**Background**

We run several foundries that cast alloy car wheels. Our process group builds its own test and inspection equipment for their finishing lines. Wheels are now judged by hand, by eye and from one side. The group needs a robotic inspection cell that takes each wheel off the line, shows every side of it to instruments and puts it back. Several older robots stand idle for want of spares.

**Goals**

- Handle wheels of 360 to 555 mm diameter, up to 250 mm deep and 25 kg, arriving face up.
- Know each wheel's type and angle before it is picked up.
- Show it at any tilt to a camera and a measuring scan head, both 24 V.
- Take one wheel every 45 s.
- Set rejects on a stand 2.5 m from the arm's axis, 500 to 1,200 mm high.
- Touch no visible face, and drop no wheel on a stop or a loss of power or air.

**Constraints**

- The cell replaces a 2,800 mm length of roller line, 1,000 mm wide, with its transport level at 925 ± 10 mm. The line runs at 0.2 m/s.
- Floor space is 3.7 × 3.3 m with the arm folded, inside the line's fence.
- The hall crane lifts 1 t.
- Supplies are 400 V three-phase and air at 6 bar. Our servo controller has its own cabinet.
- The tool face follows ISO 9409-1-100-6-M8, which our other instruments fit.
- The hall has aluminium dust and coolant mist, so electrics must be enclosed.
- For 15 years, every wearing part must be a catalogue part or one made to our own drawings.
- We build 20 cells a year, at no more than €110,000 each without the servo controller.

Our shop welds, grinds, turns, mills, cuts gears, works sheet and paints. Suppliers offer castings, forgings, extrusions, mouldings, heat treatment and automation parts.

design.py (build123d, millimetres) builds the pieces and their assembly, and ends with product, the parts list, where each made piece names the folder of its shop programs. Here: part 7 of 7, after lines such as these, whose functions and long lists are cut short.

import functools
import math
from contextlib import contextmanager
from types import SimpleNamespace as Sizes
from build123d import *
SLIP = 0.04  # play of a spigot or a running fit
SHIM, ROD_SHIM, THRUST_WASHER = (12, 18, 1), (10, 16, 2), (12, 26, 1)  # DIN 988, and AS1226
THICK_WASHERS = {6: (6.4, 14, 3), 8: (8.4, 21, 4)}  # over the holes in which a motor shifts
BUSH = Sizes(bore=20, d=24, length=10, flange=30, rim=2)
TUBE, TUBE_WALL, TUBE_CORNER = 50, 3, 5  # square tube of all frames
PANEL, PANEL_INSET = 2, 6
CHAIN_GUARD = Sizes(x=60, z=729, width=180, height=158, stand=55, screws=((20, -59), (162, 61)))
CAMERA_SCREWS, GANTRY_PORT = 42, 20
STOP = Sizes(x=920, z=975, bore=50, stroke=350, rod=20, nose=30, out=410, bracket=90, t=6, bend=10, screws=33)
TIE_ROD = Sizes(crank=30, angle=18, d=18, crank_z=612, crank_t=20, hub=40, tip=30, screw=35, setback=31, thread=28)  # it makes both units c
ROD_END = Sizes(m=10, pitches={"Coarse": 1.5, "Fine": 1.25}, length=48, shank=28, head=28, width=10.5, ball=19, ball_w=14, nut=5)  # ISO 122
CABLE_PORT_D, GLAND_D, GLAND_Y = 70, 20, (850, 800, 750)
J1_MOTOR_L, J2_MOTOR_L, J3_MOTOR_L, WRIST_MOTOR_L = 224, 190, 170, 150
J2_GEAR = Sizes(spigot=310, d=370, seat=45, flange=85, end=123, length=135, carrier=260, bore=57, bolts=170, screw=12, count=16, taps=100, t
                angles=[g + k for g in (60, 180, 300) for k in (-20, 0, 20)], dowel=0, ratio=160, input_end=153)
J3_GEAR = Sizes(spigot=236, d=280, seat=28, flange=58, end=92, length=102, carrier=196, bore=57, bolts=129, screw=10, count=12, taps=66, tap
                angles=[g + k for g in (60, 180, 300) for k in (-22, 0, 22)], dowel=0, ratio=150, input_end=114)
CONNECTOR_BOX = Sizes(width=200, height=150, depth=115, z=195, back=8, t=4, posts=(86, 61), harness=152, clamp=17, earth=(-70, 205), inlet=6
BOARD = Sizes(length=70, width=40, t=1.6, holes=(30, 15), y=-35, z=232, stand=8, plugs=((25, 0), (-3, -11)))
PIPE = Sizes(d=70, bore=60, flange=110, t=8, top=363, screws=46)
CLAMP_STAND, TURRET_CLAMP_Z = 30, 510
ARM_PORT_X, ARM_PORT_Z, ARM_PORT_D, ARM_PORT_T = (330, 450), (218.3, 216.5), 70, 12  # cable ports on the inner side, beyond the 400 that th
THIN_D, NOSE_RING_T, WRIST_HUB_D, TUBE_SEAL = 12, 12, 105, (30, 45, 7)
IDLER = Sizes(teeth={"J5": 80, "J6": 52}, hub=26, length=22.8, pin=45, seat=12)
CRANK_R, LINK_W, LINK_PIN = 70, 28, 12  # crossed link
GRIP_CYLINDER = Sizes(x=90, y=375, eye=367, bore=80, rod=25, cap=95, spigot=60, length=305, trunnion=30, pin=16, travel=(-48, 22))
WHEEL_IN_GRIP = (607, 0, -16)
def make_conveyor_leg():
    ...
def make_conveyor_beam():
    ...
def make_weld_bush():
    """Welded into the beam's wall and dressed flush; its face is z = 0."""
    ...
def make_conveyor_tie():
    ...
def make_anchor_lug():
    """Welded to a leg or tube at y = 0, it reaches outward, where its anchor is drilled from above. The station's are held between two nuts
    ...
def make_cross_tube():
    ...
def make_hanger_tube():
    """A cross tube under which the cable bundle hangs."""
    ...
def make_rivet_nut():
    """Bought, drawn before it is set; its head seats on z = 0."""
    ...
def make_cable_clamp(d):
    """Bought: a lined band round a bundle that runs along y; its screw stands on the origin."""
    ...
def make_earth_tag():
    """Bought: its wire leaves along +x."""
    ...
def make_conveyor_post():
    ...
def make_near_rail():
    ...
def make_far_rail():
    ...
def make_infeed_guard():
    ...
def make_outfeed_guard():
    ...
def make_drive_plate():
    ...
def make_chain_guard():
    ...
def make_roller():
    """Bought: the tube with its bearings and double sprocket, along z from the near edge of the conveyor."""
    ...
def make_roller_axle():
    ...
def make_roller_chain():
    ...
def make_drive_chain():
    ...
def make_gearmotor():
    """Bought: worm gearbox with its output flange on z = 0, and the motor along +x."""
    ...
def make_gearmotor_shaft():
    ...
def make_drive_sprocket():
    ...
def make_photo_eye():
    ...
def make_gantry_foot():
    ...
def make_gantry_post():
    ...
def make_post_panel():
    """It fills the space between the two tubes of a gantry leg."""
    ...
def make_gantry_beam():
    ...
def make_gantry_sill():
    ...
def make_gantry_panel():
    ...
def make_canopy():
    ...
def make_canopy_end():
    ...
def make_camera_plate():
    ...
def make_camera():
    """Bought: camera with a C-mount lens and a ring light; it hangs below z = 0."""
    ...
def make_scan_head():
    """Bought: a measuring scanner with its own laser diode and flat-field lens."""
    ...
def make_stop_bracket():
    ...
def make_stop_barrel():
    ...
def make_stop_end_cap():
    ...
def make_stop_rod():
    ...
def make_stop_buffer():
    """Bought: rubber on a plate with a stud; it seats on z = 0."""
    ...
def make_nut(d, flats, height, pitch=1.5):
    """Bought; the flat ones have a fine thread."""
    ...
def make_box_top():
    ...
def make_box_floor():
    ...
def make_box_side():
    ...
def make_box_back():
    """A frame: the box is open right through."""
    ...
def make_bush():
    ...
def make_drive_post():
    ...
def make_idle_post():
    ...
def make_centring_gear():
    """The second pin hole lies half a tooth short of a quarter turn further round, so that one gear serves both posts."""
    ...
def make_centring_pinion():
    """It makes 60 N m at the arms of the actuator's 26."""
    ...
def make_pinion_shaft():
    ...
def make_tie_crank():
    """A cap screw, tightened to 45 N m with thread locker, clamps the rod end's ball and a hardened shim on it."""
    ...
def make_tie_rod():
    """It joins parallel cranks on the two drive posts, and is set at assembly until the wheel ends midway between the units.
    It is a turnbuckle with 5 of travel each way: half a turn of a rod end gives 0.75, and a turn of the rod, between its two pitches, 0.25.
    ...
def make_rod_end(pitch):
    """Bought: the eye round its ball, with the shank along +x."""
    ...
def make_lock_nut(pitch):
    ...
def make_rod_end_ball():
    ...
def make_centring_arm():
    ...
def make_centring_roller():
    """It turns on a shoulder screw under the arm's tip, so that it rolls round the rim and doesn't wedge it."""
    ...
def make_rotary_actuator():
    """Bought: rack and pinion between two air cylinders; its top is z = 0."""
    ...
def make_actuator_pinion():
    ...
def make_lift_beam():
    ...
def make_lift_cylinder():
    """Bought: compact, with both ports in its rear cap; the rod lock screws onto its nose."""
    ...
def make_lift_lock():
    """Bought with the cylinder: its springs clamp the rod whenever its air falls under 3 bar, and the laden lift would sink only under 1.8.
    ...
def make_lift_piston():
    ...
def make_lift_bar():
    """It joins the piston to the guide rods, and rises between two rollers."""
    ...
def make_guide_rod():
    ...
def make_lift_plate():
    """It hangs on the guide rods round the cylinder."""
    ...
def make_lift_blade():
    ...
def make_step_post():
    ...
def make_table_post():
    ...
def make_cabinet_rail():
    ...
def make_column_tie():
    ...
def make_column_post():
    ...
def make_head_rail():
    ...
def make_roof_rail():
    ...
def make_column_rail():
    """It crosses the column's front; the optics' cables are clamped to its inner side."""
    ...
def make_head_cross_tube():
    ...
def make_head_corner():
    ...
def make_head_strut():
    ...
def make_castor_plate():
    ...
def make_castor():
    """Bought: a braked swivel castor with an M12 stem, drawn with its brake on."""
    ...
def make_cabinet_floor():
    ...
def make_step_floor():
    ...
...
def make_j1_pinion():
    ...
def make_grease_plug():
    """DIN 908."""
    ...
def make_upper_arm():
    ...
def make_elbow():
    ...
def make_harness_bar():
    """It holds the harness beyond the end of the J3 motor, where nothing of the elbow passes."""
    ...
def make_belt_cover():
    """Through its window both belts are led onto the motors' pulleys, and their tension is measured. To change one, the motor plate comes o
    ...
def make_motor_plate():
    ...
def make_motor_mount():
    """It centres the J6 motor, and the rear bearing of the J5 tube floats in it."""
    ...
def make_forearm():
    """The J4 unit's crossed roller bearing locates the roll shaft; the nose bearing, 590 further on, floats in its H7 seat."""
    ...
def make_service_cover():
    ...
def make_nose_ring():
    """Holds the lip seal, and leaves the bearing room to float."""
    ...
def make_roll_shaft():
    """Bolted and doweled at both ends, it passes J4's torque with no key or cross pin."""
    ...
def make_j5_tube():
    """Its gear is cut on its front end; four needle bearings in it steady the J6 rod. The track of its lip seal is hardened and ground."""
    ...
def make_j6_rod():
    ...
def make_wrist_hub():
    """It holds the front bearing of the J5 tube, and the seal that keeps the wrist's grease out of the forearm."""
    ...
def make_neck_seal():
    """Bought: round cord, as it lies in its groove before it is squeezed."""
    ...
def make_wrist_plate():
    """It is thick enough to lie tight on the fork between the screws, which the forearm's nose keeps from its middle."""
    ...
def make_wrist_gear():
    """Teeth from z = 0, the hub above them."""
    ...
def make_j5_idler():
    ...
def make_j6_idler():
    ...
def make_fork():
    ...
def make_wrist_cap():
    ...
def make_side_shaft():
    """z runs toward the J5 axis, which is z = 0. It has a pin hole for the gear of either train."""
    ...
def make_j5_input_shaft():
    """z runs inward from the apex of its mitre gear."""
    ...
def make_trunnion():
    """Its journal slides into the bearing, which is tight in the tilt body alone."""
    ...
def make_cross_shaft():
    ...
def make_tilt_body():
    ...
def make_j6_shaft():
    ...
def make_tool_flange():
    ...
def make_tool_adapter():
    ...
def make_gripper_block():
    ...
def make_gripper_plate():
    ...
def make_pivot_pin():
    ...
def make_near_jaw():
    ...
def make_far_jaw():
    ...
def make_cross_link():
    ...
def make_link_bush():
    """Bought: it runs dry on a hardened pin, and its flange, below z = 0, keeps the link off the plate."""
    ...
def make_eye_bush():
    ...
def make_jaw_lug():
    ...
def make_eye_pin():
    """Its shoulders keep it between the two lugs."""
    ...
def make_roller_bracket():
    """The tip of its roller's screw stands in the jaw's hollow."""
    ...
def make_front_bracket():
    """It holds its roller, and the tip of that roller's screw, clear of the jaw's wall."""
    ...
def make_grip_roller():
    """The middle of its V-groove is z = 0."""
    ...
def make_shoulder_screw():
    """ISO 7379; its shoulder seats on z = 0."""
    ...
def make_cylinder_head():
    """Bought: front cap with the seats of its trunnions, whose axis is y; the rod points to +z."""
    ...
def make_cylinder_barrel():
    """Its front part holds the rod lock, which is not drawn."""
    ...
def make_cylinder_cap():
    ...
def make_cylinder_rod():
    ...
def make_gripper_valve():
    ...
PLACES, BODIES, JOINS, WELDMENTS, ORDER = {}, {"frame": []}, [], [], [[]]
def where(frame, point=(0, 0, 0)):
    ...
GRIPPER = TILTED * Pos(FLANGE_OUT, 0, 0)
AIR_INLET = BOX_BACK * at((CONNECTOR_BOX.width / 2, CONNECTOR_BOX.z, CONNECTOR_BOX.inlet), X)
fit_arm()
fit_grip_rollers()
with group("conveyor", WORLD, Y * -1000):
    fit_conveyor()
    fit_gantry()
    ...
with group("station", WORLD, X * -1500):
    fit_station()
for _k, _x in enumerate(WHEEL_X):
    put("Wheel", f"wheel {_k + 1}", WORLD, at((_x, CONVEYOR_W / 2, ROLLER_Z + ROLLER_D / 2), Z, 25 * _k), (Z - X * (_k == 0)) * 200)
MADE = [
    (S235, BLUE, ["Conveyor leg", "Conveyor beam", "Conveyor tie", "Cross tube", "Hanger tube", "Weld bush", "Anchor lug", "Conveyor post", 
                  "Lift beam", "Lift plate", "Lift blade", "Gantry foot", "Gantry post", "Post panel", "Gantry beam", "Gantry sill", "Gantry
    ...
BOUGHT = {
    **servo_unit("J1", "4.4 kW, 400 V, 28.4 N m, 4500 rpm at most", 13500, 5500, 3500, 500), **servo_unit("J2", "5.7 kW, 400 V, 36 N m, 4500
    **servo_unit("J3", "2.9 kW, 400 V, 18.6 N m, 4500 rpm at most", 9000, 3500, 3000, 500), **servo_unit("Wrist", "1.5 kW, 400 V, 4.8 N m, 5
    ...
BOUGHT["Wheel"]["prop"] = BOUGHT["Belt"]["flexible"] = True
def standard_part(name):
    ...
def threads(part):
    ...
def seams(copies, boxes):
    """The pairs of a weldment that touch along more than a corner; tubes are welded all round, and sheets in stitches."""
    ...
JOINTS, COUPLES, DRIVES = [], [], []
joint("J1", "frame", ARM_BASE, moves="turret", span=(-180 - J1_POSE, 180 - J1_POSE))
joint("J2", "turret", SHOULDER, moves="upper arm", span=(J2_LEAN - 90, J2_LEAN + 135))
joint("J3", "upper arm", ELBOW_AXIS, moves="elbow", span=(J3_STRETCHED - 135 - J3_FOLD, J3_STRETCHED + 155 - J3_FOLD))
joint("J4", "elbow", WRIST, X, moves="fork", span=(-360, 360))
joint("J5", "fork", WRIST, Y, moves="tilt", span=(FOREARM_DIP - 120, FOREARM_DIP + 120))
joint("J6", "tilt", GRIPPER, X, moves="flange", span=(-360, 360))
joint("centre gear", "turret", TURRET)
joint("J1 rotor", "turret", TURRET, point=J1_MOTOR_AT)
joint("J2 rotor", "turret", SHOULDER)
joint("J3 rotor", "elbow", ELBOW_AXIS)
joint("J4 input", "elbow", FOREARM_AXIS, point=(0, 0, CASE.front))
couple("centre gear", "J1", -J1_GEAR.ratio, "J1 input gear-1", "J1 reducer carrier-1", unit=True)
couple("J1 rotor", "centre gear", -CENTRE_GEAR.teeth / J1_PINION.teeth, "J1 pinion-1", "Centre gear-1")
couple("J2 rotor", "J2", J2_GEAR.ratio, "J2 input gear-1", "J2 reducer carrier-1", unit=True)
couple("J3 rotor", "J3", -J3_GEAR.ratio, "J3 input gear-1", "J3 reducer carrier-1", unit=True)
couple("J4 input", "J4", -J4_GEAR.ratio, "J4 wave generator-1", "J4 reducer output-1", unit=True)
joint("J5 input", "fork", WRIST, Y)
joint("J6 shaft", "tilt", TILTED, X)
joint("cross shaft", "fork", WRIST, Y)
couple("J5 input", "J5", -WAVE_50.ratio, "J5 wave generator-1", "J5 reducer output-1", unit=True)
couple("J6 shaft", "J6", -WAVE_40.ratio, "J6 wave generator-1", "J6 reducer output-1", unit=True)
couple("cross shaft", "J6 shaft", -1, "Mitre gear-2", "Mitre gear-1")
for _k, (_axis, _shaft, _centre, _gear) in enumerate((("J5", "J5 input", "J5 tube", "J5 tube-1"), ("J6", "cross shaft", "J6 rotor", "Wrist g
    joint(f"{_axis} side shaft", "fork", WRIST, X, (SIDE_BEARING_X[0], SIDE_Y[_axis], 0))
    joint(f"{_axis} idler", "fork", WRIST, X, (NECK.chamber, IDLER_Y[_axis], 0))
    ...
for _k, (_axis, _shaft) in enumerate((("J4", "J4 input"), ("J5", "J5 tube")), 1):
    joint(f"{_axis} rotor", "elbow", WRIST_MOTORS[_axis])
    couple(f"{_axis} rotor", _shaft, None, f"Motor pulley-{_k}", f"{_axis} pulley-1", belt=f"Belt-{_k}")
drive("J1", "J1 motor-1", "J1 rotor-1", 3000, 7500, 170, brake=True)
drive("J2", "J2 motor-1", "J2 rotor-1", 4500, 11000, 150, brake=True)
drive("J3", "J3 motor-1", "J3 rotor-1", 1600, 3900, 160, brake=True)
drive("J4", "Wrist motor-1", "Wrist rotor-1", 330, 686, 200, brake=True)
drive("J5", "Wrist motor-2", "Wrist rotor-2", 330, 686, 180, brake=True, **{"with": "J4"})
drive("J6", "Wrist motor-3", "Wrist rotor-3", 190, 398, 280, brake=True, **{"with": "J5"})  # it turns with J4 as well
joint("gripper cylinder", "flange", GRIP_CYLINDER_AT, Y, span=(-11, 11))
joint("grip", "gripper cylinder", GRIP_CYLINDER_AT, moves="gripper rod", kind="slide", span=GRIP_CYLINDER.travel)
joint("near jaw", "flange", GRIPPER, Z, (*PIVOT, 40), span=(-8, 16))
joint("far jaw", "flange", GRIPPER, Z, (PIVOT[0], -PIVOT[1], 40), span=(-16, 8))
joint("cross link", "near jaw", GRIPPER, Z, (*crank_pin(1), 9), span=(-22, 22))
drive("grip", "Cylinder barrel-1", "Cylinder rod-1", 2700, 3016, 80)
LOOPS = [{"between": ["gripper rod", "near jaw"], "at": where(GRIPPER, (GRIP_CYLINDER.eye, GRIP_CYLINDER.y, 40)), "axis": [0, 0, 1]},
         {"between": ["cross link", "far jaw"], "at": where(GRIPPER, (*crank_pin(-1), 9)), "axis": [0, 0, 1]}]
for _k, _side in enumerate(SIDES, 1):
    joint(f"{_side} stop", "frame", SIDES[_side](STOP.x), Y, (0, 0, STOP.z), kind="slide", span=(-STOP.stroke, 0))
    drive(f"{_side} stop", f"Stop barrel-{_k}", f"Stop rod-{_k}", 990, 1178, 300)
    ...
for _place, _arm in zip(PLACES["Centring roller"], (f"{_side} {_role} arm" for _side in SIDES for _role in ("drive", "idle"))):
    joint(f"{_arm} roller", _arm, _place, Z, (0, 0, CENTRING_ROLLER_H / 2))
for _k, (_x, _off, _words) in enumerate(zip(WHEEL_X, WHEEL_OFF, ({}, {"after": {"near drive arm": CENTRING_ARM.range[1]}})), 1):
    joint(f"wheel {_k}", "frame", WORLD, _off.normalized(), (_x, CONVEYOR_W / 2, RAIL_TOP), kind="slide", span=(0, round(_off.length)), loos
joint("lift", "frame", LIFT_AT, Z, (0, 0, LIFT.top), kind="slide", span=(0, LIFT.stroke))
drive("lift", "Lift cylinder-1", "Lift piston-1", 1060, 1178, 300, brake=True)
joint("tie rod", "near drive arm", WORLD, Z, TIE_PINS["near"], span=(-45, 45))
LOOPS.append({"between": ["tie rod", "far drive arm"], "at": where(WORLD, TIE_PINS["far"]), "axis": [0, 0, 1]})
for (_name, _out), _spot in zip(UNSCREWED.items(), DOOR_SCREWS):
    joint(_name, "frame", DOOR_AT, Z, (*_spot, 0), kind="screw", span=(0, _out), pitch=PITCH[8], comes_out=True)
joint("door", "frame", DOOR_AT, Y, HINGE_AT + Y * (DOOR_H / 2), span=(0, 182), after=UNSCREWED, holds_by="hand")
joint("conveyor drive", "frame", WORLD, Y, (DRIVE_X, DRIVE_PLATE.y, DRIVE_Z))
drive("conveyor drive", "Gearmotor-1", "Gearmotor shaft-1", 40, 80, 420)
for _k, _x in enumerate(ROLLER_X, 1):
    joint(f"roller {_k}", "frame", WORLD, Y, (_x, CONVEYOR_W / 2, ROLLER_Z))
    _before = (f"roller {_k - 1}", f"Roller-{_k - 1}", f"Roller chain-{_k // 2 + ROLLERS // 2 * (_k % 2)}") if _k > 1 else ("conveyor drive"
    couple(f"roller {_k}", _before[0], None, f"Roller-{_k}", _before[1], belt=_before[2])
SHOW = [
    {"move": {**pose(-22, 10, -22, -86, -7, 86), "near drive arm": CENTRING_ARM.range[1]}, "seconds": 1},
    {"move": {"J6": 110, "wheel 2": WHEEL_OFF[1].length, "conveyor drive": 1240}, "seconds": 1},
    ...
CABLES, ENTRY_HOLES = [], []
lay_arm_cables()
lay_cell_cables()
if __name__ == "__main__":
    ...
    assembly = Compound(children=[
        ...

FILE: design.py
        PLACES["Bearing 6818 outer"][0] * make_bearing_ring("6818", False),  # Bearing 6818 outer-1
        PLACES["Bearing 6818 inner"][0] * make_bearing_ring("6818", True),  # Bearing 6818 inner-1
        *[place * make_screw(12, 45) for place in PLACES["Screw M12x45"]],  # Screw M12x45
        PLACES["Cable pipe"][0] * make_cable_pipe(),  # Cable pipe-1
        PLACES["Pipe O-ring"][0] * make_o_ring(PIPE.d - 3.2, 2),  # Pipe O-ring-1
        *[place * make_screw(6, 20) for place in PLACES["Screw M6x20"]],  # Screw M6x20
        PLACES["Base"][0] * make_base(),  # Base-1
        *[place * make_screw(16, 40) for place in PLACES["Screw M16x40"]],  # Screw M16x40
        *[place * make_screw(20, 45) for place in PLACES["Screw M20x45"]],  # Screw M20x45
        *[place * make_o_ring(114.3, 2) for place in PLACES["O-ring 114.3x2"]],  # O-ring 114.3x2
        PLACES["J1 motor"][0] * make_stator(True, J1_MOTOR_L),  # J1 motor-1
        PLACES["J1 rotor"][0] * make_rotor(True, J1_MOTOR_L),  # J1 rotor-1
        PLACES["J1 brake"][0] * make_brake(True),  # J1 brake-1
        PLACES["J1 encoder"][0] * make_encoder(True),  # J1 encoder-1
        PLACES["J1 pinion"][0] * make_j1_pinion(),  # J1 pinion-1
        PLACES["Set screw M8x8"][0] * make_set_screw(8, 8),  # Set screw M8x8-1
        *[place * make_screw(12, 35) for place in PLACES["Screw M12x35"]],  # Screw M12x35
        *[place * make_ring(12.2, 15.5, 1.5) for place in PLACES["Sealing ring"]],  # Sealing ring
        *[place * make_grease_plug() for place in PLACES["Grease plug"]],  # Grease plug
        PLACES["Clamp standoff"][0] * make_standoff(6, CLAMP_STAND),  # Clamp standoff-1
        *[place * make_cable_clamp(42) for place in PLACES["Cable clamp 42"]],  # Cable clamp 42
        PLACES["Screw M6x10"][0] * make_screw(6, 10),  # Screw M6x10-1
        PLACES["Connector box back"][0] * make_connector_box_back(),  # Connector box back-1
        PLACES["Connector box"][0] * make_connector_box(),  # Connector box-1
        *[place * make_screw(8, 20) for place in PLACES["Screw M8x20"]],  # Screw M8x20
        *[place * make_ring(5.3, 10, 0.6) for place in PLACES["Serrated washer"]],  # Serrated washer
        *[place * make_earth_tag() for place in PLACES["Earth tag"]],  # Earth tag
        *[place * make_screw(5, 8) for place in PLACES["Screw M5x8"]],  # Screw M5x8
        PLACES["Button screw M6x20"][0] * make_button_screw(6, 20),  # Button screw M6x20-1
        *[place * make_nut(6, 10, 5.2) for place in PLACES["Nut M6"]],  # Nut M6
        *[place * make_standoff(3, BOARD.stand) for place in PLACES["Board standoff"]],  # Board standoff
        PLACES["Battery board"][0] * make_battery_board(),  # Battery board-1
        *[place * make_screw(3, 6) for place in PLACES["Screw M3x6"]],  # Screw M3x6
        PLACES["Battery clip"][0] * make_battery_clip(),  # Battery clip-1
        PLACES["Battery pack"][0] * make_battery_pack(),  # Battery pack-1
        *[place * make_standoff(5, CONNECTOR_BOX.depth) for place in PLACES["Box standoff"]],  # Box standoff
        PLACES["Air inlet"][0] * make_air_inlet(),  # Air inlet-1
        PLACES["Inlet nut"][0] * make_nut(14, 19, 6),  # Inlet nut-1
        PLACES["Connector plate"][0] * make_connector_plate(),  # Connector plate-1
        *[place * make_button_screw(5, 12) for place in PLACES["Button screw M5x12"]],  # Button screw M5x12
        *[place * make_base_socket() for place in PLACES["Base socket"]],  # Base socket
        *[place * make_screw(4, 8) for place in PLACES["Screw M4x8"]],  # Screw M4x8
        PLACES["O-ring 310x3"][0] * make_o_ring(310, 3),  # O-ring 310x3-1
        PLACES["J2 reducer case"][0] * make_reducer_case("J2"),  # J2 reducer case-1
        PLACES["J2 reducer carrier"][0] * make_reducer_carrier("J2"),  # J2 reducer carrier-1
        PLACES["J2 input gear"][0] * make_input_gear("J2"),  # J2 input gear-1
        *[place * make_ring(J2_GEAR.carrier - 16, J2_GEAR.carrier + 20, MAIN_BEARING) for place in PLACES["J2 main bearing"]],  # J2 main bearing
        *[place * make_cycloid_disc("J2") for place in PLACES["J2 cycloid disc"]],  # J2 cycloid disc
        PLACES["J2 output seal"][0] * make_lip_seal(J2_GEAR.carrier, J2_GEAR.carrier + 20, 10, OUTPUT_LIP),  # J2 output seal-1
        *[place * make_screw(12, 60) for place in PLACES["Screw M12x60"]],  # Screw M12x60
        PLACES["J2 motor"][0] * make_stator(True, J2_MOTOR_L),  # J2 motor-1
        PLACES["J2 rotor"][0] * make_rotor(True, J2_MOTOR_L),  # J2 rotor-1
        PLACES["J2 brake"][0] * make_brake(True),  # J2 brake-1
        PLACES["J2 encoder"][0] * make_encoder(True),  # J2 encoder-1
        PLACES["Screw M8x90"][0] * make_screw(8, 90),  # Screw M8x90-1
        *[place * make_o_ring(66, 3) for place in PLACES["O-ring 66x3"]],  # O-ring 66x3
        PLACES["Upper arm"][0] * make_upper_arm(),  # Upper arm-1
        *[place * make_grommet(ARM_PORT_D, ARM_PORT_T) for place in PLACES["Port grommet"]],  # Port grommet
        PLACES["Elbow"][0] * make_elbow(),  # Elbow-1
        *[place * make_diamond_pin(8, 16) for place in PLACES["Diamond pin 8x16"]],  # Diamond pin 8x16
        PLACES["Roll shaft"][0] * make_roll_shaft(),  # Roll shaft-1
        PLACES["J4 reducer case"][0] * make_j4_case(),  # J4 reducer case-1
        PLACES["J4 reducer output"][0] * make_j4_output(),  # J4 reducer output-1
        PLACES["J4 wave generator"][0] * make_j4_input(),  # J4 wave generator-1
        *[place * make_screw(8, 25) for place in PLACES["Screw M8x25"]],  # Screw M8x25
        PLACES["Forearm"][0] * make_forearm(),  # Forearm-1
        PLACES["Bearing 6918 outer"][0] * make_bearing_ring("6918", False),  # Bearing 6918 outer-1
        PLACES["Bearing 6918 inner"][0] * make_bearing_ring("6918", True),  # Bearing 6918 inner-1
        PLACES["Nose ring"][0] * make_nose_ring(),  # Nose ring-1
        *[place * make_screw(5, 16) for place in PLACES["Screw M5x16"]],  # Screw M5x16
        PLACES["Roll seal"][0] * make_lip_seal(WRIST_HUB_D, 120, 7),  # Roll seal-1
        PLACES["Pin 8x40"][0] * make_pin(8, 40),  # Pin 8x40-1
        PLACES["J5 tube"][0] * make_j5_tube(),  # J5 tube-1
        *[place * make_needle_bearing("HK1210") for place in PLACES["Needle bearing HK1210"]],  # Needle bearing HK1210
        *[place * make_needle_bearing("HK1216") for place in PLACES["Needle bearing HK1216"]],  # Needle bearing HK1216
        PLACES["Wrist hub"][0] * make_wrist_hub(),  # Wrist hub-1
        PLACES["Bearing 6806 outer"][0] * make_bearing_ring("6806", False),  # Bearing 6806 outer-1
        PLACES["Bearing 6806 inner"][0] * make_bearing_ring("6806", True),  # Bearing 6806 inner-1
        PLACES["Circlip 42"][0] * make_circlip(42),  # Circlip 42-1
        PLACES["Tube seal"][0] * make_lip_seal(*TUBE_SEAL),  # Tube seal-1
        PLACES["Wrist plate"][0] * make_wrist_plate(),  # Wrist plate-1
        *[place * make_screw(8, 50) for place in PLACES["Screw M8x50"]],  # Screw M8x50
        PLACES["J6 rod"][0] * make_j6_rod(),  # J6 rod-1
        *[place * make_wrist_gear() for place in PLACES["Wrist gear"]],  # Wrist gear
        *[place * make_spring_pin(4, 20) for place in PLACES["Spring pin 4x20"]],  # Spring pin 4x20
        PLACES["Key 6x14"][0] * make_key(6, 14),  # Key 6x14-1
        PLACES["J4 pulley"][0] * make_axis_pulley("J4"),  # J4 pulley-1
        *[place * make_set_screw(5, 10) for place in PLACES["Set screw M5x10"]],  # Set screw M5x10
        PLACES["J5 pulley"][0] * make_axis_pulley("J5"),  # J5 pulley-1
        PLACES["Bearing 6805 outer"][0] * make_bearing_ring("6805", False),  # Bearing 6805 outer-1
        PLACES["Bearing 6805 inner"][0] * make_bearing_ring("6805", True),  # Bearing 6805 inner-1
        *[place * make_key(4, 16) for place in PLACES["Key 4x16"]],  # Key 4x16
        *[place * make_o_ring(30, 2) for place in PLACES["O-ring 30x2"]],  # O-ring 30x2
        *[place * make_service_cover() for place in PLACES["Service cover"]],  # Service cover
        *[place * make_screw(4, 10) for place in PLACES["Screw M4x10"]],  # Screw M4x10
        *[place * make_cable_clamp(22) for place in PLACES["Cable clamp 22"]],  # Cable clamp 22
        *[place * make_screw(8, 80) for place in PLACES["Screw M8x80"]],  # Screw M8x80
        PLACES["Pin 8x16"][0] * make_pin(8, 16),  # Pin 8x16-1
        *[place * make_belt() for place in PLACES["Belt"]],  # Belt
        PLACES["Motor plate"][0] * make_motor_plate(),  # Motor plate-1
        PLACES["Motor mount"][0] * make_motor_mount(),  # Motor mount-1
        *[place * make_screw(6, 70) for place in PLACES["Screw M6x70"]],  # Screw M6x70
        *[place * make_screw(8, 30) for place in PLACES["Screw M8x30"]],  # Screw M8x30
        *[place * make_stator(False, WRIST_MOTOR_L) for place in PLACES["Wrist motor"]],  # Wrist motor
        *[place * make_rotor(False, WRIST_MOTOR_L) for place in PLACES["Wrist rotor"]],  # Wrist rotor
        *[place * make_brake(False) for place in PLACES["Wrist brake"]],  # Wrist brake
        *[place * make_encoder(False) for place in PLACES["Wrist encoder"]],  # Wrist encoder
        *[place * make_motor_pulley() for place in PLACES["Motor pulley"]],  # Motor pulley
        *[place * make_set_screw(5, 6) for place in PLACES["Set screw M5x6"]],  # Set screw M5x6
        *[place * make_ring(*THICK_WASHERS[6]) for place in PLACES["Thick washer M6"]],  # Thick washer M6
        *[place * make_screw(6, 25) for place in PLACES["Screw M6x25"]],  # Screw M6x25

        PLACES["Belt cover"][0] * make_belt_cover(),  # Belt cover-1
        *[place * make_button_screw(4, 10) for place in PLACES["Button screw M4x10"]],  # Button screw M4x10
        PLACES["Coupling"][0] * make_coupling(),  # Coupling-1
        PLACES["O-ring 236x3"][0] * make_o_ring(236, 3),  # O-ring 236x3-1
        PLACES["J3 reducer case"][0] * make_reducer_case("J3"),  # J3 reducer case-1
        PLACES["J3 reducer carrier"][0] * make_reducer_carrier("J3"),  # J3 reducer carrier-1
        PLACES["J3 input gear"][0] * make_input_gear("J3"),  # J3 input gear-1
        *[place * make_ring(J3_GEAR.carrier - 16, J3_GEAR.carrier + 20, MAIN_BEARING) for place in PLACES["J3 main bearing"]],  # J3 main bearing
        *[place * make_cycloid_disc("J3") for place in PLACES["J3 cycloid disc"]],  # J3 cycloid disc
        PLACES["J3 output seal"][0] * make_lip_seal(J3_GEAR.carrier, J3_GEAR.carrier + 20, 10, OUTPUT_LIP),  # J3 output seal-1
        *[place * make_screw(10, 50) for place in PLACES["Screw M10x50"]],  # Screw M10x50
        PLACES["J3 motor"][0] * make_stator(True, J3_MOTOR_L),  # J3 motor-1
        PLACES["J3 rotor"][0] * make_rotor(True, J3_MOTOR_L),  # J3 rotor-1
        PLACES["J3 brake"][0] * make_brake(True),  # J3 brake-1
        PLACES["J3 encoder"][0] * make_encoder(True),  # J3 encoder-1
        PLACES["Harness bar"][0] * make_harness_bar(),  # Harness bar-1
        *[place * make_screw(6, 16) for place in PLACES["Screw M6x16"]],  # Screw M6x16
        PLACES["Neck seal"][0] * make_neck_seal(),  # Neck seal-1
        PLACES["Fork"][0] * make_fork(),  # Fork-1
        PLACES["Tilt body"][0] * make_tilt_body(),  # Tilt body-1
        PLACES["J6 shaft"][0] * make_j6_shaft(),  # J6 shaft-1
        *[place * make_bearing_ring("6201", False) for place in PLACES["Bearing 6201 outer"]],  # Bearing 6201 outer
        *[place * make_bearing_ring("6201", True) for place in PLACES["Bearing 6201 inner"]],  # Bearing 6201 inner
        *[place * make_mitre_gear() for place in PLACES["Mitre gear"]],  # Mitre gear
        PLACES["Circlip 32"][0] * make_circlip(32),  # Circlip 32-1
        PLACES["J6 reducer case"][0] * make_wave_case("J6"),  # J6 reducer case-1
        PLACES["J6 reducer output"][0] * make_wave_output("J6"),  # J6 reducer output-1
        PLACES["J6 wave generator"][0] * make_wave_generator("J6"),  # J6 wave generator-1
        *[place * make_screw(6, 55) for place in PLACES["Screw M6x55"]],  # Screw M6x55
        PLACES["Tool flange"][0] * make_tool_flange(),  # Tool flange-1
        PLACES["Diamond pin 6x20"][0] * make_diamond_pin(6, 20),  # Diamond pin 6x20-1
        PLACES["Bearing 6808 outer"][0] * make_bearing_ring("6808", False),  # Bearing 6808 outer-1
        PLACES["Bearing 6808 inner"][0] * make_bearing_ring("6808", True),  # Bearing 6808 inner-1
        PLACES["J5 reducer case"][0] * make_wave_case("J5"),  # J5 reducer case-1
        PLACES["J5 reducer output"][0] * make_wave_output("J5"),  # J5 reducer output-1
        PLACES["J5 wave generator"][0] * make_wave_generator("J5"),  # J5 wave generator-1
        PLACES["J5 input shaft"][0] * make_j5_input_shaft(),  # J5 input shaft-1
        *[place * make_side_mitre() for place in PLACES["Side mitre"]],  # Side mitre
        PLACES["Trunnion"][0] * make_trunnion(),  # Trunnion-1
        PLACES["Cross shaft"][0] * make_cross_shaft(),  # Cross shaft-1
        *[place * make_bearing_ring("6901", False) for place in PLACES["Bearing 6901 outer"]],  # Bearing 6901 outer
        *[place * make_bearing_ring("6901", True) for place in PLACES["Bearing 6901 inner"]],  # Bearing 6901 inner
        *[place * make_ring(*SHIM) for place in PLACES["Shim"]],  # Shim
        *[place * make_screw(5, 14) for place in PLACES["Screw M5x14"]],  # Screw M5x14
        *[place * make_side_shaft() for place in PLACES["Side shaft"]],  # Side shaft
        *[place * make_bearing_ring("6001", False) for place in PLACES["Bearing 6001 outer"]],  # Bearing 6001 outer
        *[place * make_bearing_ring("6001", True) for place in PLACES["Bearing 6001 inner"]],  # Bearing 6001 inner
        *[place * make_circlip(28) for place in PLACES["Circlip 28"]],  # Circlip 28
        *[place * make_set_screw(6, 8) for place in PLACES["Set screw M6x8"]],  # Set screw M6x8
        *[place * make_o_ring(82, 2) for place in PLACES["O-ring 82x2"]],  # O-ring 82x2
        *[place * make_wrist_cap() for place in PLACES["Wrist cap"]],  # Wrist cap
        *[place * make_pin(THIN_D, IDLER.pin) for place in PLACES["Idler pin"]],  # Idler pin
        *[place * make_ring(*THRUST_WASHER) for place in PLACES["Thrust washer"]],  # Thrust washer
        PLACES["J5 idler"][0] * make_j5_idler(),  # J5 idler-1
        PLACES["J6 idler"][0] * make_j6_idler(),  # J6 idler-1
        *[place * make_screw(8, 45) for place in PLACES["Screw M8x45"]],  # Screw M8x45
        PLACES["Tool adapter"][0] * make_tool_adapter(),  # Tool adapter-1
        PLACES["Gripper block"][0] * make_gripper_block(),  # Gripper block-1
        PLACES["Gripper valve"][0] * make_gripper_valve(),  # Gripper valve-1
        *[place * make_screw(4, 30) for place in PLACES["Screw M4x30"]],  # Screw M4x30
        *[place * make_gripper_plate() for place in PLACES["Gripper plate"]],  # Gripper plate
        *[place * make_bush() for place in PLACES["Bush"]],  # Bush
        *[place * make_pivot_pin() for place in PLACES["Pivot pin"]],  # Pivot pin
        *[place * make_ring(8.4, 24, 2) for place in PLACES["Large washer"]],  # Large washer
        *[place * make_button_screw(8, 16) for place in PLACES["Button screw M8x16"]],  # Button screw M8x16
        PLACES["Cross link"][0] * make_cross_link(),  # Cross link-1
        *[place * make_link_bush() for place in PLACES["Link bush"]],  # Link bush
        PLACES["Near jaw"][0] * make_near_jaw(),  # Near jaw-1
        *[place * make_pin(LINK_PIN, 30) for place in PLACES["Link pin"]],  # Link pin
        *[place * make_roller_bracket() for place in PLACES["Roller bracket"]],  # Roller bracket
        *[place * make_front_bracket() for place in PLACES["Front bracket"]],  # Front bracket
        *[place * make_pin(10, 24) for place in PLACES["Pin 10x24"]],  # Pin 10x24
        *[place * make_jaw_lug() for place in PLACES["Jaw lug"]],  # Jaw lug
        PLACES["Far jaw"][0] * make_far_jaw(),  # Far jaw-1
        *[place * make_pin(BUSH.bore - SLIP, GRIP_CYLINDER.trunnion) for place in PLACES["Cylinder trunnion"]],  # Cylinder trunnion
        PLACES["Cylinder head"][0] * make_cylinder_head(),  # Cylinder head-1
        PLACES["Cylinder barrel"][0] * make_cylinder_barrel(),  # Cylinder barrel-1
        PLACES["Cylinder cap"][0] * make_cylinder_cap(),  # Cylinder cap-1
        PLACES["Cylinder rod"][0] * make_cylinder_rod(),  # Cylinder rod-1
        *[place * make_eye_bush() for place in PLACES["Eye bush"]],  # Eye bush
        PLACES["Eye pin"][0] * make_eye_pin(),  # Eye pin-1
        *[place * make_screw(8, 100) for place in PLACES["Screw M8x100"]],  # Screw M8x100
        *[place * make_plug() for place in PLACES["Motor plug"]],  # Motor plug
        *[place * make_wheel() for place in PLACES["Wheel"]],  # Wheel
        *[place * make_grip_roller() for place in PLACES["Grip roller"]],  # Grip roller
        *[place * make_shoulder_screw() for place in PLACES["Shoulder screw"]],  # Shoulder screw
        *[place * make_conveyor_leg() for place in PLACES["Conveyor leg"]],  # Conveyor leg
        *[place * make_conveyor_tie() for place in PLACES["Conveyor tie"]],  # Conveyor tie
        *[place * make_cross_tube() for place in PLACES["Cross tube"]],  # Cross tube
        *[place * make_conveyor_post() for place in PLACES["Conveyor post"]],  # Conveyor post
        *[place * make_conveyor_beam() for place in PLACES["Conveyor beam"]],  # Conveyor beam
        *[place * make_hanger_tube() for place in PLACES["Hanger tube"]],  # Hanger tube
        PLACES["Lift beam"][0] * make_lift_beam(),  # Lift beam-1
        PLACES["Drive plate"][0] * make_drive_plate(),  # Drive plate-1
        *[place * make_weld_bush() for place in PLACES["Weld bush"]],  # Weld bush
        *[place * make_anchor_lug() for place in PLACES["Anchor lug"]],  # Anchor lug
        *[place * make_rivet_nut() for place in PLACES["Rivet nut"]],  # Rivet nut
        *[place * make_cable_clamp(54) for place in PLACES["Cable clamp 54"]],  # Cable clamp 54
        PLACES["Lift cylinder"][0] * make_lift_cylinder(),  # Lift cylinder-1
        PLACES["Lift lock"][0] * make_lift_lock(),  # Lift lock-1
        PLACES["Lift piston"][0] * make_lift_piston(),  # Lift piston-1
        PLACES["Lift plate"][0] * make_lift_plate(),  # Lift plate-1
        *[place * make_guide_rod() for place in PLACES["Guide rod"]],  # Guide rod
        PLACES["Lift bar"][0] * make_lift_bar(),  # Lift bar-1
        *[place * make_screw(8, 35) for place in PLACES["Screw M8x35"]],  # Screw M8x35
        *[place * make_lift_blade() for place in PLACES["Lift blade"]],  # Lift blade
        PLACES["Gearmotor"][0] * make_gearmotor(),  # Gearmotor-1
        PLACES["Gearmotor shaft"][0] * make_gearmotor_shaft(),  # Gearmotor shaft-1
        *[place * make_ring(*THICK_WASHERS[8]) for place in PLACES["Thick washer M8"]],  # Thick washer M8
        PLACES["Drive sprocket"][0] * make_drive_sprocket(),  # Drive sprocket-1
        PLACES["Far rail"][0] * make_far_rail(),  # Far rail-1
        *[place * make_roller() for place in PLACES["Roller"]],  # Roller
        *[place * make_roller_axle() for place in PLACES["Roller axle"]],  # Roller axle
        *[place * make_roller_chain() for place in PLACES["Roller chain"]],  # Roller chain
        PLACES["Drive chain"][0] * make_drive_chain(),  # Drive chain-1
        *[place * make_standoff(5, CHAIN_GUARD.stand) for place in PLACES["Guard standoff"]],  # Guard standoff
        PLACES["Chain guard"][0] * make_chain_guard(),  # Chain guard-1
        *[place * make_screw(5, 10) for place in PLACES["Screw M5x10"]],  # Screw M5x10
        PLACES["Near rail"][0] * make_near_rail(),  # Near rail-1
        PLACES["Infeed guard"][0] * make_infeed_guard(),  # Infeed guard-1
        PLACES["Outfeed guard"][0] * make_outfeed_guard(),  # Outfeed guard-1
        *[place * make_button_screw(4, 6) for place in PLACES["Button screw M4x6"]],  # Button screw M4x6
        *[place * make_photo_eye() for place in PLACES["Photo eye"]],  # Photo eye
        PLACES["Gantry sill"][0] * make_gantry_sill(),  # Gantry sill-1
        *[place * make_gantry_post() for place in PLACES["Gantry post"]],  # Gantry post
        *[place * make_post_panel() for place in PLACES["Post panel"]],  # Post panel
        *[place * make_gantry_foot() for place in PLACES["Gantry foot"]],  # Gantry foot
        PLACES["Gantry beam"][0] * make_gantry_beam(),  # Gantry beam-1
        *[place * make_gantry_panel() for place in PLACES["Gantry panel"]],  # Gantry panel
        PLACES["Canopy"][0] * make_canopy(),  # Canopy-1
        PLACES["Camera plate"][0] * make_camera_plate(),  # Camera plate-1
        PLACES["Canopy end"][0] * make_canopy_end(),  # Canopy end-1
        *[place * make_nut(8, 13, 6.8) for place in PLACES["Nut M8"]],  # Nut M8
        *[place * make_grommet(GANTRY_PORT, TUBE_WALL) for place in PLACES["Gantry grommet"]],  # Gantry grommet
        *[place * make_camera() for place in PLACES["Camera"]],  # Camera
        *[place * make_stop_bracket() for place in PLACES["Stop bracket"]],  # Stop bracket
        *[place * make_stop_barrel() for place in PLACES["Stop barrel"]],  # Stop barrel
        *[place * make_stop_end_cap() for place in PLACES["Stop end cap"]],  # Stop end cap
        *[place * make_stop_rod() for place in PLACES["Stop rod"]],  # Stop rod
        *[place * make_nut(STOP.nose, 41, 10) for place in PLACES["Nose nut"]],  # Nose nut
        *[place * make_stop_buffer() for place in PLACES["Stop buffer"]],  # Stop buffer
        *[place * make_box_back() for place in PLACES["Box back"]],  # Box back
        *[place * make_box_floor() for place in PLACES["Box floor"]],  # Box floor
        *[place * make_box_side() for place in PLACES["Box side"]],  # Box side
        *[place * make_box_top() for place in PLACES["Box top"]],  # Box top
        *[place * make_centring_gear() for place in PLACES["Centring gear"]],  # Centring gear
        *[place * make_tie_crank() for place in PLACES["Tie crank"]],  # Tie crank
        *[place * make_drive_post() for place in PLACES["Drive post"]],  # Drive post
        *[place * make_centring_arm() for place in PLACES["Centring arm"]],  # Centring arm
        *[place * make_spring_pin(8, 50) for place in PLACES["Spring pin 8x50"]],  # Spring pin 8x50
        *[place * make_centring_roller() for place in PLACES["Centring roller"]],  # Centring roller
        *[place * make_spring_pin(6, 40) for place in PLACES["Spring pin 6x40"]],  # Spring pin 6x40
        *[place * make_idle_post() for place in PLACES["Idle post"]],  # Idle post
        *[place * make_centring_pinion() for place in PLACES["Centring pinion"]],  # Centring pinion
        *[place * make_pinion_shaft() for place in PLACES["Pinion shaft"]],  # Pinion shaft
        *[place * make_spring_pin(6, 28) for place in PLACES["Spring pin 6x28"]],  # Spring pin 6x28
        *[place * make_key(6, 28) for place in PLACES["Key 6x28"]],  # Key 6x28
        *[place * make_rotary_actuator() for place in PLACES["Rotary actuator"]],  # Rotary actuator
        *[place * make_actuator_pinion() for place in PLACES["Actuator pinion"]],  # Actuator pinion
        *[place * make_ring(*ROD_SHIM) for place in PLACES["Rod shim"]],  # Rod shim
        PLACES["Tie rod"][0] * make_tie_rod(),  # Tie rod-1
        PLACES["Coarse rod end"][0] * make_rod_end(ROD_END.pitches["Coarse"]),  # Coarse rod end-1
        PLACES["Coarse rod end ball"][0] * make_rod_end_ball(),  # Coarse rod end ball-1
        PLACES["Coarse lock nut"][0] * make_lock_nut(ROD_END.pitches["Coarse"]),  # Coarse lock nut-1
        PLACES["Fine rod end"][0] * make_rod_end(ROD_END.pitches["Fine"]),  # Fine rod end-1
        PLACES["Fine rod end ball"][0] * make_rod_end_ball(),  # Fine rod end ball-1
        PLACES["Fine lock nut"][0] * make_lock_nut(ROD_END.pitches["Fine"]),  # Fine lock nut-1
        *[place * make_screw(ROD_END.m, TIE_ROD.screw) for place in PLACES["Crank screw"]],  # Crank screw
        *[place * make_step_post() for place in PLACES["Step post"]],  # Step post
        *[place * make_column_tie() for place in PLACES["Column tie"]],  # Column tie
        *[place * make_cabinet_rail() for place in PLACES["Cabinet rail"]],  # Cabinet rail
        PLACES["Table post"][0] * make_table_post(),  # Table post-1
        PLACES["Door post"][0] * make_door_post(),  # Door post-1
        *[place * make_hinge_half(False) for place in PLACES["Hinge pin"]],  # Hinge pin
        *[place * make_castor_plate() for place in PLACES["Castor plate"]],  # Castor plate
        *[place * make_column_post() for place in PLACES["Column post"]],  # Column post
        PLACES["Column rail"][0] * make_column_rail(),  # Column rail-1
        *[place * make_head_cross_tube() for place in PLACES["Head cross tube"]],  # Head cross tube
        *[place * make_head_rail() for place in PLACES["Head rail"]],  # Head rail
        *[place * make_roof_rail() for place in PLACES["Roof rail"]],  # Roof rail
        *[place * make_head_strut() for place in PLACES["Head strut"]],  # Head strut
        *[place * make_head_corner() for place in PLACES["Head corner"]],  # Head corner
        PLACES["Cabinet floor"][0] * make_cabinet_floor(),  # Cabinet floor-1
        PLACES["Step floor"][0] * make_step_floor(),  # Step floor-1
        PLACES["Control plate"][0] * make_control_plate(),  # Control plate-1
        PLACES["Step back"][0] * make_step_back(),  # Step back-1
        PLACES["Air plate"][0] * make_air_plate(),  # Air plate-1
        PLACES["Cabinet front"][0] * make_cabinet_front(),  # Cabinet front-1
        PLACES["Cabinet end"][0] * make_cabinet_end(),  # Cabinet end-1
        PLACES["Column deck"][0] * make_column_deck(),  # Column deck-1
        PLACES["Step front"][0] * make_step_front(),  # Step front-1
        *[place * make_step_side() for place in PLACES["Step side"]],  # Step side
        *[place * make_column_side() for place in PLACES["Column side"]],  # Column side
        *[place * make_column_cheek() for place in PLACES["Column cheek"]],  # Column cheek
        *[place * make_head_side() for place in PLACES["Head side"]],  # Head side
        PLACES["Column back"][0] * make_column_back(),  # Column back-1
        PLACES["Column apron"][0] * make_column_apron(),  # Column apron-1
        PLACES["Column face"][0] * make_column_face(),  # Column face-1
        *[place * make_head_end() for place in PLACES["Head end"]],  # Head end
        *[place * make_step_top() for place in PLACES["Step top"]],  # Step top
        PLACES["Table top"][0] * make_table_top(),  # Table top-1
        PLACES["Head floor"][0] * make_head_floor(),  # Head floor-1
        PLACES["Column roof"][0] * make_column_roof(),  # Column roof-1
        *[place * make_castor() for place in PLACES["Castor"]],  # Castor
        PLACES["Side grommet"][0] * make_cable_entry(tuple(ENTRY_HOLES)),  # Side grommet-1
        PLACES["Blind grommet"][0] * make_grommet(CABLE_PORT_D, PANEL, True),  # Blind grommet-1
        *[place * make_cable_gland() for place in PLACES["Cable gland"]],  # Cable gland
        *[place * make_nut(GLAND_D, 26, 6) for place in PLACES["Gland nut"]],  # Gland nut
        PLACES["Cable clamp 13"][0] * make_cable_clamp(13),  # Cable clamp 13-1
        PLACES["Mains terminal"][0] * make_control("Mains terminal"),  # Mains terminal-1
        PLACES["Power supply"][0] * make_control("Power supply"),  # Power supply-1
        PLACES["Logic controller"][0] * make_control("Logic controller"),  # Logic controller-1
        PLACES["Safety relay"][0] * make_control("Safety relay"),  # Safety relay-1
        PLACES["Inverter"][0] * make_control("Inverter"),  # Inverter-1
        PLACES["Main switch"][0] * make_control("Main switch"),  # Main switch-1
        PLACES["Image computer"][0] * make_control("Image computer"),  # Image computer-1
        PLACES["Valve terminal"][0] * make_control("Valve terminal"),  # Valve terminal-1
        PLACES["Air service unit"][0] * make_control("Air service unit"),  # Air service unit-1
        PLACES["Stop button"][0] * make_stop_button(),  # Stop button-1

        *[place * make_nut(22, 27, 6) for place in PLACES["Button nut"]],  # Button nut
        PLACES["Scan head"][0] * make_scan_head(),  # Scan head-1
        *[place * make_head_roof() for place in PLACES["Head roof"]],  # Head roof
        *[place * make_button_screw(6, 16) for place in PLACES["Button screw M6x16"]],  # Button screw M6x16
        PLACES["Column hatch"][0] * make_column_hatch(),  # Column hatch-1
        PLACES["Switch door"][0] * make_switch_door(),  # Switch door-1
        *[place * make_door_stiffener() for place in PLACES["Door stiffener"]],  # Door stiffener
        *[place * make_hinge_half(True) for place in PLACES["Hinge socket"]],  # Hinge socket
        PLACES["Door gasket"][0] * make_door_gasket(),  # Door gasket-1
        PLACES["Earth stud"][0] * make_earth_stud(),  # Earth stud-1
        PLACES["Nut M5"][0] * make_nut(5, 8, 4.7),  # Nut M5-1
        PLACES["Main switch handle"][0] * make_main_switch_handle(),  # Main switch handle-1
    ])

    solids = dict(zip((f"{name}-{k + 1}" for name in PLACES for k in range(len(PLACES[name]))), assembly.children))
    boxes = {c: solids[c].bounding_box() for copies in WELDMENTS for c in copies}
    boxes.update({(c, "solid"): solids[c] for c in list(boxes)})
    pieces = {name: {"folder": name.lower().replace(" ", "_"), "material": material, "finish": finish} for material, finish, names in MADE for name in names}
    for name in PLACES:
        if name not in pieces:
            pieces[name] = BOUGHT.get(name) or standard_part(name)
    for name, part in (
        ("J1 reducer carrier", make_reducer_carrier("J1")), ("J1 input gear", make_j1_sun()), ("J1 rotor", make_rotor(True, J1_MOTOR_L)), ("J1 brake", make_brake(True)),
        ("Grease plug", make_grease_plug()), ("Clamp standoff", make_standoff(6, CLAMP_STAND)), ("Board standoff", make_standoff(3, BOARD.stand)),
        ("Box standoff", make_standoff(5, CONNECTOR_BOX.depth)), ("Air inlet", make_air_inlet()), ("Inlet nut", make_nut(14, 19, 6)),
        ("J2 reducer carrier", make_reducer_carrier("J2")), ("J2 rotor", make_rotor(True, J2_MOTOR_L)), ("J2 brake", make_brake(True)), ("Coupling", make_coupling()),
        ("J4 reducer output", make_j4_output()), ("Wrist rotor", make_rotor(False, WRIST_MOTOR_L)),
        ("Wrist brake", make_brake(False)), ("J4 pulley", make_axis_pulley("J4")), ("J5 pulley", make_axis_pulley("J5")),
        ("Motor pulley", make_motor_pulley()), ("J3 reducer carrier", make_reducer_carrier("J3")), ("J3 rotor", make_rotor(True, J3_MOTOR_L)),
        ("J3 brake", make_brake(True)), ("J6 reducer output", make_wave_output("J6")),
        ("J5 reducer case", make_wave_case("J5")), ("J5 reducer output", make_wave_output("J5")), ("Cylinder head", make_cylinder_head()),
        ("Cylinder barrel", make_cylinder_barrel()), ("Cylinder cap", make_cylinder_cap()), ("Motor plug", make_plug()), ("Shoulder screw", make_shoulder_screw()),
        ("Rivet nut", make_rivet_nut()), ("Gearmotor", make_gearmotor()), ("Drive sprocket", make_drive_sprocket()), ("Guard standoff", make_standoff(5, CHAIN_GUARD.stand)),
        ("Lift cylinder", make_lift_cylinder()), ("Lift lock", make_lift_lock()), ("Lift piston", make_lift_piston()),
        ("Stop rod", make_stop_rod()), ("Stop buffer", make_stop_buffer()),
        *[(f"{thread} rod end", make_rod_end(pitch)) for thread, pitch in ROD_END.pitches.items()], *[(f"{thread} lock nut", make_lock_nut(pitch)) for thread, pitch in ROD_END.pitches.items()],
        ("Stop barrel", make_stop_barrel()), ("Nose nut", make_nut(STOP.nose, 41, 10)), ("Castor", make_castor()), ("Cable gland", make_cable_gland()),
        ("Gland nut", make_nut(GLAND_D, 26, 6)), ("Stop button", make_stop_button()), ("Button nut", make_nut(22, 27, 6)), ("Main switch handle", make_main_switch_handle()),
    ):
        pieces[name]["threads"] = threads(part)

    product = {
        "name": "Robot cell for alloy wheels",
        "yearly": 20,
        "pieces": pieces,
        "bodies": BODIES,
        "joins": JOINS + [pair for copies in WELDMENTS for pair in seams(copies, boxes)],
        "joints": JOINTS,
        "couples": COUPLES,
        "loops": LOOPS,
        "drives": DRIVES,
        "tools": [{"on": "Tool flange-1", "at": where(GRIPPER, WHEEL_IN_GRIP), "payload_kg": 25}],
        "cables": CABLES,
        "order": ORDER[0],
        "show": SHOW,
        "stands": False,
        # All are anchored: the arm by its floor plate, and the conveyor, on its legs, and the station, on its braked castors, by their lugs
        "mounted": ["Floor plate-1"] + [f"{name}-{k + 1}" for name in ("Conveyor leg", "Castor") for k in range(4)],
        "spec": {"grams": 1500000, "volts": 400,
                 # Beyond the inlet the air runs in hoses and bought valves, whose passages are not drawn
                 "flows": [{"of": "air", "bar": 6, "in": where(AIR_INLET, (0, 0, 20)), "out": where(AIR_INLET, (0, 0, -12)), "bore": 5}]},
    }
